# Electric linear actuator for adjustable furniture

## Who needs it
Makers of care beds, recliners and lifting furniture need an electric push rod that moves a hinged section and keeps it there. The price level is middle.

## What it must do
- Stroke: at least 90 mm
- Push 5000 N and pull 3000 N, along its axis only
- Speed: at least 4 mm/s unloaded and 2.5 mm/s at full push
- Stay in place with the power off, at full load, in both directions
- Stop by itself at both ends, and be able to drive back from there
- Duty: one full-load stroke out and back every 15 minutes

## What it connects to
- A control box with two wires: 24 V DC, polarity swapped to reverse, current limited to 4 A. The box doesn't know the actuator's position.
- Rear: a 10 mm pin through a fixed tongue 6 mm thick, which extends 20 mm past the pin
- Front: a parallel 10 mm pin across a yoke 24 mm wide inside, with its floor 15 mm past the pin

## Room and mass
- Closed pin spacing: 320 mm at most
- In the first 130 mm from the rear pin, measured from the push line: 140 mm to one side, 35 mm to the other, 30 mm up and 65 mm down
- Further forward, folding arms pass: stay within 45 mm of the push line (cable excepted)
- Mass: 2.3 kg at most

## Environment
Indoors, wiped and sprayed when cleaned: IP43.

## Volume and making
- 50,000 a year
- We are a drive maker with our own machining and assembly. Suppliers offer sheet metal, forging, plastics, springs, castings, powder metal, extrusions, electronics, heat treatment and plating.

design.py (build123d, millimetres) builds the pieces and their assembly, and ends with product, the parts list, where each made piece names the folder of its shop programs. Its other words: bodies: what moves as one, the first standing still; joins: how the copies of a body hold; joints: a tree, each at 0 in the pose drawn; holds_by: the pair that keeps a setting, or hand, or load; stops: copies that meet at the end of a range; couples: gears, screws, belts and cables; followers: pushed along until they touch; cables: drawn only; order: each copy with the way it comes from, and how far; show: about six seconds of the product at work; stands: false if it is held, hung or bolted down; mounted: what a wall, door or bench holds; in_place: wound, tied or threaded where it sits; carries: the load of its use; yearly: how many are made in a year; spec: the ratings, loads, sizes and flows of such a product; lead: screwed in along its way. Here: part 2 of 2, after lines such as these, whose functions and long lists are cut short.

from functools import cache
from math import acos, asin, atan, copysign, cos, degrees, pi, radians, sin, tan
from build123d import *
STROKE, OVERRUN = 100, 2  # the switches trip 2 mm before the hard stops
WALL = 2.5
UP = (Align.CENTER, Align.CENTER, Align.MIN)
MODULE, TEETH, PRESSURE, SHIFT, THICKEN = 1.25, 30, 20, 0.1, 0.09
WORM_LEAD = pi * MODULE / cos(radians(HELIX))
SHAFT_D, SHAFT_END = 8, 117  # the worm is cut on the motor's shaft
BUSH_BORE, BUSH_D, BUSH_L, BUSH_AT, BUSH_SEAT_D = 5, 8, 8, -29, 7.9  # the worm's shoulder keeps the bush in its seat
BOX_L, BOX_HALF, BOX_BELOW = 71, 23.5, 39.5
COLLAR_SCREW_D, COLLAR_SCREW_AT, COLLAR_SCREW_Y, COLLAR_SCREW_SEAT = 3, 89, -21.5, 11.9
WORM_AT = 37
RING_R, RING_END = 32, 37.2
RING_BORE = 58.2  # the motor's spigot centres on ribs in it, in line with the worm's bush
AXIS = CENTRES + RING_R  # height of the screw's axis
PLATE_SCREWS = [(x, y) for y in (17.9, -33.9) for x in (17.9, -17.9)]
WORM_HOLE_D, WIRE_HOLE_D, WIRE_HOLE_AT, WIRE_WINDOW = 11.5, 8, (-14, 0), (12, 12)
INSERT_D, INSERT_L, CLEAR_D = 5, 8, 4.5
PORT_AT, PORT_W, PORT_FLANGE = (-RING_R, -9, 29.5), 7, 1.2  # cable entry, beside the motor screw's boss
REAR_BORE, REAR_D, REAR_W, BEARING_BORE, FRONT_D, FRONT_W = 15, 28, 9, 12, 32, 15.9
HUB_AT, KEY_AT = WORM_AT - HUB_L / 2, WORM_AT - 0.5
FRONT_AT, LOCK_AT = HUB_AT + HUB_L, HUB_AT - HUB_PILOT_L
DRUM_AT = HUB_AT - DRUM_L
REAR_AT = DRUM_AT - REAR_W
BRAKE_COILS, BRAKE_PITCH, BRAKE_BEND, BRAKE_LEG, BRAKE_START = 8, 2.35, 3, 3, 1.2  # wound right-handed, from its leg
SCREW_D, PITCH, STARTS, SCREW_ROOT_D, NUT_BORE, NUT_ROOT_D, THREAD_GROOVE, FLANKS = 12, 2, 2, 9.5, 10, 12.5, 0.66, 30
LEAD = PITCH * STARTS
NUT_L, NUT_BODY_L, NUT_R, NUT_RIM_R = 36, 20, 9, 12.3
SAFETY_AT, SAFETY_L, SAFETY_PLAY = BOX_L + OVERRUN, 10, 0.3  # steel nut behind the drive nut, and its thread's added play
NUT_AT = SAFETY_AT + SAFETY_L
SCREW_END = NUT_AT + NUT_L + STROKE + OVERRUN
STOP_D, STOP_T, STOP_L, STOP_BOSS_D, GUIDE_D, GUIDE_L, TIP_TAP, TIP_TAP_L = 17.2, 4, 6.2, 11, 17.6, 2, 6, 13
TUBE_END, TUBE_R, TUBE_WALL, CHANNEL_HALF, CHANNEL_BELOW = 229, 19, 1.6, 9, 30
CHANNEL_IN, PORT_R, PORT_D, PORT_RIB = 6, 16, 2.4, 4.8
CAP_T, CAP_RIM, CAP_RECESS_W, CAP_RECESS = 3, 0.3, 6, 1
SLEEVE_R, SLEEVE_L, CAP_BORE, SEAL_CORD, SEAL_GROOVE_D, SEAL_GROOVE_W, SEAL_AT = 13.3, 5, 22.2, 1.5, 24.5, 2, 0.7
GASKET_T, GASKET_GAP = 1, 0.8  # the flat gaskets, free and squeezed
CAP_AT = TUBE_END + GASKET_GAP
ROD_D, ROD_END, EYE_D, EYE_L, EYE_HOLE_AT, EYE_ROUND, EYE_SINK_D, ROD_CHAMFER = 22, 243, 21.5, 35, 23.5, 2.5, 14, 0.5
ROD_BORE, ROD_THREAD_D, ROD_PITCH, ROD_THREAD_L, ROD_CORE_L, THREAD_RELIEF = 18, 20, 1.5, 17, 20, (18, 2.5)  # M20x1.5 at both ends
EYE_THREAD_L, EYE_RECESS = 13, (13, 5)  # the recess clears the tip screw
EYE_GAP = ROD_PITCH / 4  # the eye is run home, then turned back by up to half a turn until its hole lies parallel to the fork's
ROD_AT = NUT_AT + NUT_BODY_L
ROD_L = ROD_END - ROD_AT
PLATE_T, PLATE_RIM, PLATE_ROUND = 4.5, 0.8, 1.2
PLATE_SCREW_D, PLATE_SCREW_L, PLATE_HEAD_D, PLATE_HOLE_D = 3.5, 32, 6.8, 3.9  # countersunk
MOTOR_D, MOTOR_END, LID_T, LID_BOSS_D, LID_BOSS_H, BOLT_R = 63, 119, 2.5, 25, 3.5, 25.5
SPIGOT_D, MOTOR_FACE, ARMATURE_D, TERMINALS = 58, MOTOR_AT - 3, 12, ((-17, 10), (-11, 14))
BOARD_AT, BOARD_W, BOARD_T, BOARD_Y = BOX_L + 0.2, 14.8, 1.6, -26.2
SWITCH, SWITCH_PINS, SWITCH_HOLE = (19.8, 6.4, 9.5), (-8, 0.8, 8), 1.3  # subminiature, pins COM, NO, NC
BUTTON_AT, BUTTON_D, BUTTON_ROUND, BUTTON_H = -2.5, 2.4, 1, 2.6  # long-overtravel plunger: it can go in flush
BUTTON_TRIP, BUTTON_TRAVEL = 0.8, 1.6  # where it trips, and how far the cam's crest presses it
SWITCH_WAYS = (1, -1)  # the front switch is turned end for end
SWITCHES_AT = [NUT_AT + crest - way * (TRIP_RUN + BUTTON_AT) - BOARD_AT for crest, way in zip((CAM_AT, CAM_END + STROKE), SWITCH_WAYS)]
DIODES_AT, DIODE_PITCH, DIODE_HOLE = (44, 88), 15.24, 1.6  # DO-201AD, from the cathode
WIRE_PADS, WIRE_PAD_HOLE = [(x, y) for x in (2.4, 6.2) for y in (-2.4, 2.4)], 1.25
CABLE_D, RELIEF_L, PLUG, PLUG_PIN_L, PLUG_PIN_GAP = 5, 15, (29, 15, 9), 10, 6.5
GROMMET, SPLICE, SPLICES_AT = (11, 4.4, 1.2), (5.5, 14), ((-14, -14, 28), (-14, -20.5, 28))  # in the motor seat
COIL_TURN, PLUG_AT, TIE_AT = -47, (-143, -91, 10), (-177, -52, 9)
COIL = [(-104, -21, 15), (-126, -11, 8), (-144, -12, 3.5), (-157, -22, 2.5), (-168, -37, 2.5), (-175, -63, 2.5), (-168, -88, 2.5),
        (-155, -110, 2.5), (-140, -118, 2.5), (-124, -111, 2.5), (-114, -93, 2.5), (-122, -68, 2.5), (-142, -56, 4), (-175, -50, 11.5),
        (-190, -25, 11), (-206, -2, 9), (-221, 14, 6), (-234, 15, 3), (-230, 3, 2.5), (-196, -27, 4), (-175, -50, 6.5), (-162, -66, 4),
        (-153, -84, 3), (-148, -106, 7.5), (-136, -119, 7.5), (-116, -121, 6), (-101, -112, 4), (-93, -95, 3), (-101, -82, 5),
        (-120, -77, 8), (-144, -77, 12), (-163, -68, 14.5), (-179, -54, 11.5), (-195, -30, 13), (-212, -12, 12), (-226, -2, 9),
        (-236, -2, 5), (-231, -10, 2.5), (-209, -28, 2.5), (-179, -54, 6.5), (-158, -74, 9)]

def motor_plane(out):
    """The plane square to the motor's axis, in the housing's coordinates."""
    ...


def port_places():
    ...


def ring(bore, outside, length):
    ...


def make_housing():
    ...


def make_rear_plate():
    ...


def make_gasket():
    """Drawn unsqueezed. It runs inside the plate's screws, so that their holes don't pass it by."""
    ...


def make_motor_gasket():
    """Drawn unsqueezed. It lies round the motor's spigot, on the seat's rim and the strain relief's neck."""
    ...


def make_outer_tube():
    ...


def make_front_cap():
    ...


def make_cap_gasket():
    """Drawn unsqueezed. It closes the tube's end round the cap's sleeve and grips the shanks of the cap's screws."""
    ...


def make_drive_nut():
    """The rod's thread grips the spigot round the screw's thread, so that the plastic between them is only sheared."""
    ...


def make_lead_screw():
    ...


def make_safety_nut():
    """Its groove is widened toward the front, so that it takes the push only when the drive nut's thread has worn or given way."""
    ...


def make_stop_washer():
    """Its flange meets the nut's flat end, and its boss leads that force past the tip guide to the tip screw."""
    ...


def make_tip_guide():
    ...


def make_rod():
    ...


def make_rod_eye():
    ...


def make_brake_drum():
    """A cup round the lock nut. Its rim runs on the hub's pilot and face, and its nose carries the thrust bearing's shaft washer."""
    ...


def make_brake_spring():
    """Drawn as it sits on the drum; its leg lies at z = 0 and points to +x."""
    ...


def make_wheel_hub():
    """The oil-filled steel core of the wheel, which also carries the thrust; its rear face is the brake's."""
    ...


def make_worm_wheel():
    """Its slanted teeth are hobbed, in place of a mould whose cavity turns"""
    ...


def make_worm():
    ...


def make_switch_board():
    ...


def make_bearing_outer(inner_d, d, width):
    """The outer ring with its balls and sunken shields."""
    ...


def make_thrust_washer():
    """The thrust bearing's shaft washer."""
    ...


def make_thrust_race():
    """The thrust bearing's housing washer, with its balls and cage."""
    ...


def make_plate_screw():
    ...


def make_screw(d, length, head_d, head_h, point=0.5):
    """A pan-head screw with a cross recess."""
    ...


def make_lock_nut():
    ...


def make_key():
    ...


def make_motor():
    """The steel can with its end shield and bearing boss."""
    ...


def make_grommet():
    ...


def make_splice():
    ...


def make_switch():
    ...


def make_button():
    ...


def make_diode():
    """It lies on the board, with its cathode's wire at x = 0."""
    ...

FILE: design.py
def make_strain_relief():
    """Its neck fills the notch in the motor seat, and its inner flange follows the seat's bore; z points out along the cable, y toward the motor."""
    port_x, port_y, port_z = PORT_AT
    with BuildPart() as relief:
        with BuildSketch(Plane.ZX.offset(-PORT_W / 2)):
            Rectangle(2 * PORT_W, PORT_W, align=(Align.MAX, Align.CENTER))
            with Locations((port_x, port_y)):
                Circle(RING_BORE / 2, mode=Mode.SUBTRACT)
        extrude(amount=RING_END - port_z + PORT_W / 2)
        with BuildSketch(Plane.ZX):
            with Locations((port_x, port_y)):
                Circle(RING_BORE / 2 + 0.02)
                Circle(RING_BORE / 2 - PORT_FLANGE, mode=Mode.SUBTRACT)
            Rectangle(4 * PORT_W, PORT_W + 2, mode=Mode.INTERSECT)
        extrude(amount=PORT_W / 2 + 1.5, both=True)
        Box(PORT_W + 2, PORT_W + 3, PORT_FLANGE, align=UP)
        Cone(4.2, 3.3, RELIEF_L, align=UP)
        with Locations(*[(0, 0, 4.5 + 3.5 * rib) for rib in range(3)]):
            Cylinder(5, 2, align=UP)
        Hole(CABLE_D / 2)
    return relief.part

def make_plug():
    length, width, height = PLUG
    with BuildPart() as plug:
        with BuildSketch():
            Polygon((0, 1.5 - width / 2), (length / 2, -width / 2), (length, -width / 2), (length, width / 2), (length / 2, width / 2), (0, width / 2 - 1.5), align=None)
        extrude(amount=height / 2, both=True)
        fillet(plug.edges(), 1)
        with Locations((length - 5.5, 0)):
            Box(3, width + 5, 3)
        with Locations((7, 0, height / 2), (7, 0, -height / 2)), GridLocations(1.6, 0, 5, 1):
            Box(0.8, 8, 1.2, mode=Mode.SUBTRACT)
        with Locations(Plane.YZ.offset(length)), GridLocations(PLUG_PIN_GAP, 0, 2, 1):
            Hole(0.8, 8)
    return plug.part


def at(forward, x=0, y=0, turn=0):
    """A place on or beside the screw's axis, z forward."""
    return Plane((-forward, -x, AXIS + y), x_dir=(0, -1, 0), z_dir=(-1, 0, 0)).location * Rot(0, turn, 0)


def on_motor(out=0, x=0, y=0):
    return at(0) * motor_plane(out).location * Pos(x, y)


def on_board(x=0, y=0, z=0):
    return Location((-BOARD_AT, 0, AXIS + BOARD_Y), (0, 0, 180)) * Pos(x, y, z)


def on_switch(number, x=0, z=0):
    return on_board(SWITCHES_AT[number], 0, BOARD_T) * Rot(0, 0, 90 - 90 * SWITCH_WAYS[number]) * Pos(x, 0, z)


def lead(d, finish, *points):
    """A cable through points, heading at each from the one before to the one after."""
    points = [Vector(p) for p in points]
    ways = [(points[min(k + 1, len(points) - 1)] - points[max(k - 1, 0)]).normalized() for k in range(len(points))]
    return {"d": d, "finish": finish, "through": [["frame", p, way] for p, way in zip(points, ways)]}


RELIEF_PLACE = on_motor(PORT_AT[2], PORT_AT[0], PORT_AT[1]) * Plane(x_dir=(0, 1, 0), origin=(0, 0, 0), z_dir=(-1, 0, 0)).location * Rot(0, 0, 180)
SPLICE_PLACES = [on_motor(out, x, y) * Rot(0, 90, 0) for x, y, out in SPLICES_AT]
PLUG_PLACE = Location(PLUG_AT, (0, 0, COIL_TURN))

if __name__ == "__main__":
    switch, button, diode, splice = make_switch(), make_button(), make_diode(), make_splice()
    plate_screw, cap_screw, cover_screw = make_plate_screw(), make_screw(2.9, 13, 5.5, 2.4, 2.3), make_screw(4, 90, 8, 3.1)
    insert, plug_pin = ring(4, INSERT_D, -INSERT_L), Cylinder(0.8, PLUG_PIN_L + 8, align=UP)
    assembly = Compound(children=[
        at(0) * make_housing(),  # Housing-1
        at(-GASKET_GAP) * make_rear_plate(),  # Rear plate-1
        at(-(GASKET_GAP + GASKET_T) / 2) * make_gasket(),  # Gasket-1
        *[at(-GASKET_GAP - PLATE_T, x, y, 180) * plate_screw for x, y in PLATE_SCREWS],  # Plate screw
        at(BOX_L) * make_outer_tube(),  # Outer tube-1
        at(COLLAR_SCREW_AT, COLLAR_SCREW_SEAT, COLLAR_SCREW_Y, 90) * make_screw(COLLAR_SCREW_D, 6, 5.6, 2.4),  # Collar screw-1
        at(TUBE_END - (GASKET_T - GASKET_GAP) / 2) * make_cap_gasket(),  # Cap gasket-1
        at(CAP_AT) * make_front_cap(),  # Front cap-1
        at(CAP_AT + SEAL_AT) * Torus((ROD_D + SEAL_CORD) / 2, SEAL_CORD / 2),  # Rod seal-1
        *[at(CAP_AT + CAP_T - CAP_RECESS) * place * cap_screw for place in port_places()],  # Cap screw
        at(0) * make_lead_screw(),  # Lead screw-1
        at(DRUM_AT) * make_thrust_washer(),  # Rear bearing inner ring-1
        at(REAR_AT) * make_thrust_race(),  # Rear bearing outer ring-1
        at(DRUM_AT) * make_brake_drum(),  # Brake drum-1
        at(DRUM_AT + BRAKE_START) * Rot(0, 0, -90) * make_brake_spring(),  # Brake spring-1
        at(FRONT_AT) * ring(BEARING_BORE, 17.2, FRONT_W),  # Front bearing inner ring-1
        at(FRONT_AT) * make_bearing_outer(17.2, FRONT_D, FRONT_W),  # Front bearing outer ring-1
        at(KEY_AT) * make_key(),  # Key-1
        at(WORM_AT) * make_wheel_hub(),  # Wheel hub-1
        at(WORM_AT) * make_worm_wheel(),  # Worm wheel-1
        at(LOCK_AT, turn=180) * make_lock_nut(),  # Lock nut-1
        at(SCREW_END) * make_stop_washer(),  # Stop washer-1
        at(SCREW_END + STOP_T) * make_tip_guide(),  # Tip guide-1
        at(SCREW_END + STOP_L) * make_screw(TIP_TAP, 16, 12, 4.6),  # Tip screw-1
        at(SAFETY_AT) * make_safety_nut(),  # Safety nut-1
        at(NUT_AT) * make_drive_nut(),  # Drive nut-1
        at(ROD_AT) * make_rod(),  # Rod-1
        at(ROD_END + EYE_GAP) * make_rod_eye(),  # Rod eye-1
        on_motor() * make_worm(),  # Worm-1
        on_motor(BUSH_AT) * ring(BUSH_BORE, BUSH_D, BUSH_L),  # Worm bush-1
        on_motor(RING_END - (GASKET_T - GASKET_GAP) / 2) * make_motor_gasket(),  # Motor gasket-1
        on_motor() * make_motor(),  # Motor-1
        on_motor(MOTOR_FACE) * ring(SHAFT_D - 0.04, ARMATURE_D, SHAFT_END - MOTOR_FACE),  # Armature-1
        *[on_motor(MOTOR_FACE, x) * insert for x in (BOLT_R, -BOLT_R)],  # Insert
        *[on_motor(MOTOR_END, x) * cover_screw for x in (BOLT_R, -BOLT_R)],  # Cover screw
        on_motor(BOX_HALF, *WIRE_HOLE_AT) * make_grommet(),  # Grommet-1
        *[place * splice for place in SPLICE_PLACES],  # Splice
        on_board() * make_switch_board(),  # Switch board-1
        *[on_switch(number) * switch for number in (0, 1)],  # Limit switch

        on_switch(0, z=-BUTTON_TRIP) * button,  # Switch button-1
        on_switch(1) * button,  # Switch button-2
        *[on_board(x, 0, BOARD_T) * diode for x in DIODES_AT],  # Diode
        RELIEF_PLACE * make_strain_relief(),  # Strain relief-1
        PLUG_PLACE * make_plug(),  # Plug-1
        *[PLUG_PLACE * Location((PLUG[0] - 8, side * PLUG_PIN_GAP / 2, 0), (0, 90, 0)) * plug_pin for side in (1, -1)],  # Plug pin
        Location(TIE_AT, (0, 0, COIL_TURN)) * Rot(0, 90, 0) * Torus(6.9, 1),  # Cable tie-1
    ])

MOTOR_TURN = 360 * TEETH / LEAD  # degrees of the motor for each mm of the rod
MOTOR_NAME = "DC motor 63 x 81, 24 V, 2030 rpm unloaded, 370 N mm at 3.6 A and 1370 rpm, 10% duty, with thermal cut-out"  # its ball bearings take the worm's thrust
SWITCH_NAME = "microswitch SPDT 5 A at 30 V DC inductive, 20 x 6.4, PCB pins, long-overtravel plunger for slide cams"
REAR_NAME, FRONT_NAME = "thrust ball bearing 51102", "double-row angular-contact ball bearing 3201-2RS"
LEAD_NAME = "moulded lead 2 x 0.75 mm2, 1 m, with two-pin plug and strain relief"
FRONT, BACK, NEAR = [-1, 0, 0], [1, 0, 0], [0, -1, 0]
copies = lambda name, count: [f"{name}-{k + 1}" for k in range(count)]
spot = lambda place, *point: (place * Pos(*point)).position


def wire(finish, start, pad, lane):
    """One of the board's four flying leads: from the motor seat, through the grommet and taut across the gear room's front corner."""
    hole = [on_motor(out, *WIRE_HOLE_AT) * Pos(*lane) for out in (BOX_HALF + 3, BOX_HALF - WALL - 3)]
    window = at(BOX_L - WALL, 1.5 * pad[1], BOARD_Y + BOARD_T + 1.5 + 0.3 * pad[0])
    return lead(1.8, finish, *start, *[place.position for place in hole], window.position, spot(on_board(*pad), 0, 0, BOARD_T + 1.5), spot(on_board(*pad), 0, 0, BOARD_T))


def from_splice(number, side):
    return [spot(SPLICE_PLACES[number], 0, side, z) for z in (5, -3)]


product = {
    "name": "Linear actuator 24 V, 100 mm, 6000 N",
    "yearly": 50000,
    "pieces": {
        "Housing": {"folder": "housing", "material": "PA6-GF30", "finish": "black plastic"},
        "Rear plate": {"folder": "rear_plate", "material": "aluminium A380", "finish": "cast aluminium"},
        "Gasket": {"folder": "gasket", "material": "rubber NBR", "finish": "black rubber"},
        "Outer tube": {"folder": "outer_tube", "material": "aluminium 6063-T6", "finish": "anodised aluminium",
                       "threads": [{"male": False, "d": COLLAR_SCREW_D, "pitch": 0.5, "from": [CHANNEL_HALF, COLLAR_SCREW_Y, COLLAR_SCREW_AT - BOX_L], "to": [CHANNEL_IN, COLLAR_SCREW_Y, COLLAR_SCREW_AT - BOX_L]}]},
        "Front cap": {"folder": "front_cap", "material": "acetal (POM)", "finish": "black plastic"},
        "Cap gasket": {"folder": "cap_gasket", "material": "rubber NBR", "finish": "black rubber"},
        "Motor gasket": {"folder": "motor_gasket", "material": "rubber NBR", "finish": "black rubber"},
        "Lead screw": {"folder": "lead_screw", "material": "steel C45", "finish": "steel"},
        "Wheel hub": {"folder": "wheel_hub", "material": "sintered steel", "finish": "steel"},
        "Worm wheel": {"folder": "worm_wheel", "material": "acetal (POM)", "finish": "white plastic"},
        "Worm": {"folder": "worm", "material": "steel C45", "finish": "steel"},
        "Brake drum": {"folder": "brake_drum", "material": "case-hardening steel 16MnCr5", "finish": "steel"},
        "Brake spring": {"folder": "brake_spring", "material": "spring steel", "finish": "steel"},
        "Stop washer": {"folder": "stop_washer", "material": "sintered steel", "finish": "steel"},
        "Safety nut": {"folder": "safety_nut", "material": "sintered steel", "finish": "steel"},
        "Tip guide": {"folder": "tip_guide", "material": "acetal (POM)", "finish": "white plastic"},
        "Drive nut": {"folder": "drive_nut", "material": "acetal (POM)", "finish": "white plastic",
                      "threads": [{"male": True, "d": ROD_THREAD_D, "pitch": ROD_PITCH, "from": [0, 0, NUT_L], "to": [0, 0, NUT_BODY_L + THREAD_RELIEF[1]]}]},
        "Rod": {"folder": "rod", "material": "aluminium 6061-T6", "finish": "anodised aluminium",
                "threads": [{"male": False, "d": ROD_THREAD_D, "pitch": ROD_PITCH, "from": [0, 0, end], "to": [0, 0, abs(end - ROD_THREAD_L)]} for end in (0, ROD_L)]},
        "Rod eye": {"folder": "rod_eye", "material": "free-cutting steel 11SMnPb30", "finish": "chrome",
                    "threads": [{"male": True, "d": ROD_THREAD_D, "pitch": ROD_PITCH, "from": [0, 0, -EYE_THREAD_L], "to": [0, 0, -THREAD_RELIEF[1]]}]},
        "Switch board": {"folder": "switch_board", "material": "FR4", "finish": "green plastic"},
        "Motor": {"bought": MOTOR_NAME, "material": "steel DC01", "finish": "black paint", "grams": 890},
        "Armature": {"bought": MOTOR_NAME, "finish": "steel", "grams": 40},
        "Limit switch": {"bought": SWITCH_NAME, "finish": "black plastic", "grams": 2},
        "Switch button": {"bought": SWITCH_NAME, "finish": "red plastic", "grams": 0.1},
        "Diode": {"bought": "Schottky diode 5 A, 60 V, DO-201AD", "finish": "black plastic", "grams": 1.1},
        "Rear bearing inner ring": {"bought": REAR_NAME, "material": "bearing steel 100Cr6", "finish": "steel", "grams": 9},
        "Rear bearing outer ring": {"bought": REAR_NAME, "material": "bearing steel 100Cr6", "finish": "steel", "grams": 14},
        "Front bearing inner ring": {"bought": FRONT_NAME, "material": "bearing steel 100Cr6", "finish": "steel", "grams": 15},
        "Front bearing outer ring": {"bought": FRONT_NAME, "material": "bearing steel 100Cr6", "finish": "steel", "grams": 43},
        "Worm bush": {"bought": "sintered bronze bush 5 x 8 x 8", "material": "sintered bronze", "finish": "bronze"},
        "Key": {"bought": "parallel key DIN 6885 A 4 x 4 x 14", "material": "steel C45", "finish": "steel"},
        "Lock nut": {"bought": "ISO7040 M10"},
        "Tip screw": {"bought": "ISO7045 M6x16"},  # class 8.8
        "Rod seal": {"bought": "ORING 22x1.5", "material": "rubber NBR"},
        "Plate screw": {"bought": "countersunk tapping screw DIN 7982 ST3.5 x 32", "material": "bolt steel 23MnB4", "finish": "zinc steel",
                        "threads": [{"male": True, "d": PLATE_SCREW_D, "pitch": -1.3, "from": [0, 0, -2], "to": [0, 0, -PLATE_SCREW_L]}]},
        "Cap screw": {"bought": "TAPPING 2.9x13"},
        "Collar screw": {"bought": "ISO7045 M3x6"},

        "Cover screw": {"bought": "pan-head screw M4 x 90, cross recess", "material": "bolt steel 23MnB4", "finish": "zinc steel",
                        "threads": [{"male": True, "d": 4, "pitch": 0.7, "from": [0, 0, -70], "to": [0, 0, -90]}]},
        "Insert": {"bought": "INSERT M4x8"},
        "Grommet": {"bought": "open grommet for an 8 mm hole", "material": "rubber NBR", "finish": "black rubber"},
        "Splice": {"bought": "insulated closed-end crimp connector, 2 x 0.75 mm2", "material": "PA6", "finish": "white plastic"},
        "Strain relief": {"bought": LEAD_NAME, "material": "PVC", "finish": "black plastic"},
        "Plug": {"bought": LEAD_NAME, "material": "PVC", "finish": "black plastic"},
        "Plug pin": {"bought": "plug pin 1.6, nickel-plated, part of the moulded lead", "material": "brass C260", "finish": "nickel"},
        "Cable tie": {"bought": "twist tie", "material": "PVC", "finish": "black plastic"},
    },
    "bodies": {
        "frame": ["Housing-1"],
        "armature": ["Armature-1", "Worm-1"],
        "spindle": ["Lead screw-1", "Rear bearing inner ring-1", "Front bearing inner ring-1", "Key-1", "Wheel hub-1", "Worm wheel-1", "Lock nut-1", "Tip guide-1", "Stop washer-1", "Tip screw-1",
                    "Brake drum-1"],  # as in lifting; in lowering the drum and the thrust bearing stand
        "ram": ["Drive nut-1", "Rod-1", "Rod eye-1", "Safety nut-1"],
        "rear button": ["Switch button-1"],
        "front button": ["Switch button-2"],
    },
    "joins": [
        ["Armature-1", "Worm-1", "press"],
        ["Worm wheel-1", "Wheel hub-1", "overmould"],
        ["Worm bush-1", "Housing-1", "press"],
        *[[insert, "Housing-1", "press"] for insert in copies("Insert", 2)],  # knurled and set hot
        ["Outer tube-1", "Housing-1", "glue"],  # silicone sealant in the collar, which faces up when the rod does
        ["Rod eye-1", "Rod-1", "glue"],  # thread locker, which cures with eye and fork on the parallel pins of a jig; the thread bears the load
        ["Tip screw-1", "Lead screw-1", "glue"],  # thread locker
        *[[switch, "Switch board-1", "solder"] for switch in copies("Limit switch", 2)],
        *[[diode, "Switch board-1", "solder"] for diode in copies("Diode", 2)],
        *[["Plug-1", pin, "press"] for pin in copies("Plug pin", 2)],  # the lead's maker moulds the plug over its pins
    ],
    "joints": [
        {"name": "motor", "type": "hinge", "on": "frame", "moves": "armature", "at": on_motor().position, "axis": NEAR, "range": [-OVERRUN * MOTOR_TURN, (STROKE + OVERRUN) * MOTOR_TURN]},
        {"name": "screw", "type": "hinge", "on": "frame", "moves": "spindle", "at": at(WORM_AT).position, "axis": BACK, "range": [-OVERRUN * 360 / LEAD, (STROKE + OVERRUN) * 360 / LEAD],
         "holds_by": ["Brake spring-1", "Brake drum-1"]},
        {"name": "stroke", "type": "slide", "on": "frame", "moves": "ram", "at": at(NUT_AT).position, "axis": FRONT, "range": [-OVERRUN, STROKE + OVERRUN]},
        {"name": "rear switch", "type": "slide", "on": "frame", "moves": "rear button", "at": on_switch(0, BUTTON_AT, SWITCH[2]).position, "axis": [0, 0, 1], "range": [BUTTON_TRIP - BUTTON_H, BUTTON_TRIP]},
        {"name": "front switch", "type": "slide", "on": "frame", "moves": "front button", "at": on_switch(1, BUTTON_AT, SWITCH[2]).position, "axis": [0, 0, -1], "range": [0, BUTTON_H]},
    ],
    "stops": [  # the switches end the stroke; should one fail, these stall the motor
        {"joint": "stroke", "at": -OVERRUN, "between": ["Safety nut-1", "Housing-1"]},
        {"joint": "stroke", "at": STROKE + OVERRUN, "between": ["Drive nut-1", "Stop washer-1"]},
    ],
    "couples": [
        {"follows": "screw", "drive": "motor", "ratio": 1 / TEETH, "between": ["Worm wheel-1", "Worm-1"]},
        {"follows": "stroke", "drive": "screw", "ratio": LEAD / 360, "starts": STARTS, "between": ["Drive nut-1", "Lead screw-1"]},
    ],
    "followers": [
        {"joint": "rear switch", "between": ["Switch button-1", "Drive nut-1"], "toward": 1},
        {"joint": "front switch", "between": ["Switch button-2", "Drive nut-1"], "toward": -1},
    ],
    "cables": [
        lead(CABLE_D, "black rubber", spot(RELIEF_PLACE, 0, 0, 0), spot(RELIEF_PLACE, 0, 0, RELIEF_L), *COIL, PLUG_AT),
        *[lead(1.8, finish, *from_splice(number, 1), spot(RELIEF_PLACE, 1 - 2 * number, 0, -CABLE_D)) for number, finish in enumerate(("brown plastic", "blue plastic"))],
        wire("brown plastic", from_splice(0, -1), WIRE_PADS[0], (-0.9, 0.9)),
        wire("blue plastic", from_splice(1, -1), WIRE_PADS[1], (-0.9, -0.9)),
        wire("red plastic", [on_motor(MOTOR_FACE - 4, *TERMINALS[0]).position], WIRE_PADS[2], (0.9, 0.9)),
        wire("black plastic", [on_motor(MOTOR_FACE - 4, *TERMINALS[1]).position], WIRE_PADS[3], (0.9, -0.9)),
    ],
    "order": [
        {"put": ["Housing-1"]},
        {"put": ["Worm bush-1"], "from": NEAR, "travel": 75},
        {"put": copies("Insert", 2), "from": NEAR, "travel": 15},
        {"group": "wheel", "steps": [{"put": ["Wheel hub-1"]}, {"put": ["Worm wheel-1"], "from": FRONT, "travel": 25}]},  # moulded over the hub
        {"group": "spindle", "steps": [
            {"put": ["Lead screw-1"]},
            {"put": ["Front bearing inner ring-1", "Front bearing outer ring-1"], "from": BACK, "travel": 60},
            {"put": ["Key-1"], "from": NEAR, "travel": 15},
            {"put": ["@wheel"], "from": BACK, "travel": 50},
            {"put": ["Lock nut-1"], "from": BACK, "travel": 20}]},
        {"put": ["@spindle"], "from": BACK, "travel": 230},
        {"put": ["Safety nut-1"], "from": FRONT, "travel": 150, "lead": LEAD, "at": at(0).position},
        {"put": ["Drive nut-1"], "from": FRONT, "travel": 140, "lead": LEAD, "at": at(0).position},
        {"put": ["Stop washer-1"], "from": FRONT, "travel": 10},
        {"put": ["Tip guide-1"], "from": FRONT, "travel": 10},
        {"put": ["Tip screw-1"], "from": FRONT, "travel": 20},
        {"put": ["Rod-1"], "from": FRONT, "travel": 135},
        {"group": "strip", "steps": [
            {"put": ["Switch board-1"]},
            {"put": ["Limit switch-1", "Switch button-1"], "from": [0, 0, 1], "travel": 10},
            {"put": ["Limit switch-2", "Switch button-2"], "from": [0, 0, 1], "travel": 10},
            {"put": copies("Diode", 2), "from": [0, 0, 1], "travel": 10}]},
        {"group": "tube", "steps": [{"put": ["Outer tube-1"]}, {"put": ["@strip"], "from": BACK, "travel": 160}]},
        # The board's four flying leads go in ahead of the tube, and are led to the wire hole through the open rear; the rear button rides over the nut's cam
        {"put": ["@tube"], "from": FRONT, "travel": 175},
        {"put": ["Collar screw-1"], "from": NEAR, "travel": 20},
        {"put": ["Grommet-1"], "from": NEAR, "travel": 20},  # over the leads, whose slack is drawn out into the motor seat
        {"group": "brake", "steps": [{"put": ["Brake drum-1"]}, {"put": ["Brake spring-1"], "from": BACK, "travel": 30},  # twisted on
                                     {"put": ["Rear bearing inner ring-1", "Rear bearing outer ring-1"], "from": BACK, "travel": 10}]},
        {"put": ["@brake"], "from": BACK, "travel": 40},
        {"put": ["Gasket-1"], "from": BACK, "travel": 20},
        {"put": ["Rear plate-1"], "from": BACK, "travel": 30},
        {"put": copies("Plate screw", 4), "from": BACK, "travel": 40},
        {"group": "cap", "steps": [{"put": ["Front cap-1"]}, {"put": ["Rod seal-1"], "from": FRONT, "travel": 10},
                                   {"put": ["Cap gasket-1"], "from": BACK, "travel": 10}]},
        {"put": ["@cap"], "from": FRONT, "travel": 30},
        {"put": copies("Cap screw", 3), "from": FRONT, "travel": 25},
        {"put": ["Rod eye-1"], "from": FRONT, "travel": 30},
        {"put": ["Strain relief-1"], "from": NEAR, "travel": 20},
        {"put": copies("Splice", 2), "from": NEAR, "travel": 20},  # they join the lead's cores to the board's supply leads
        {"put": ["Motor gasket-1"], "from": NEAR, "travel": 10},
        {"group": "motor", "steps": [{"put": ["Worm-1"]}, {"put": ["Motor-1", "Armature-1"], "from": NEAR, "travel": 90}]},  # built up by the motor's maker
        {"put": ["@motor"], "from": NEAR, "travel": 75, "lead": WORM_LEAD, "at": on_motor().position},
        {"put": copies("Cover screw", 2), "from": NEAR, "travel": 100},
        {"group": "plug", "steps": [{"put": copies("Plug pin", 2)}, {"put": ["Plug-1"], "from": spot(Rot(0, 0, COIL_TURN), -1, 0, 0), "travel": 15}]},  # it comes ready on the lead
        {"put": ["@plug"], "from": [0, 0, 1], "travel": 20},
        {"put": ["Cable tie-1"], "in_place": "tied"},
    ],
    "show": [
        {"move": {"motor": STROKE * MOTOR_TURN}, "seconds": 3, "steady": True},
        {"move": {"motor": 0}, "seconds": 3, "steady": True},
    ],
    "carries": [{"on": ["Rod eye-1"], "newtons": 6000, "way": BACK}],
    "stands": False,
    "mounted": ["Rear plate-1"],
    "spec": {
        "volts": 24, "watts": 86, "ip": 43,
        "loads": [{"on": "Rod eye-1", "newtons": 4000, "way": FRONT}],
        "work": [{"drive": "motor", "by": "motor", "out": "stroke", "travel": STROKE, "newtons": 6000, "rated": 370}],  # N mm at 3.6 A; worm and screw are greased
    },
}
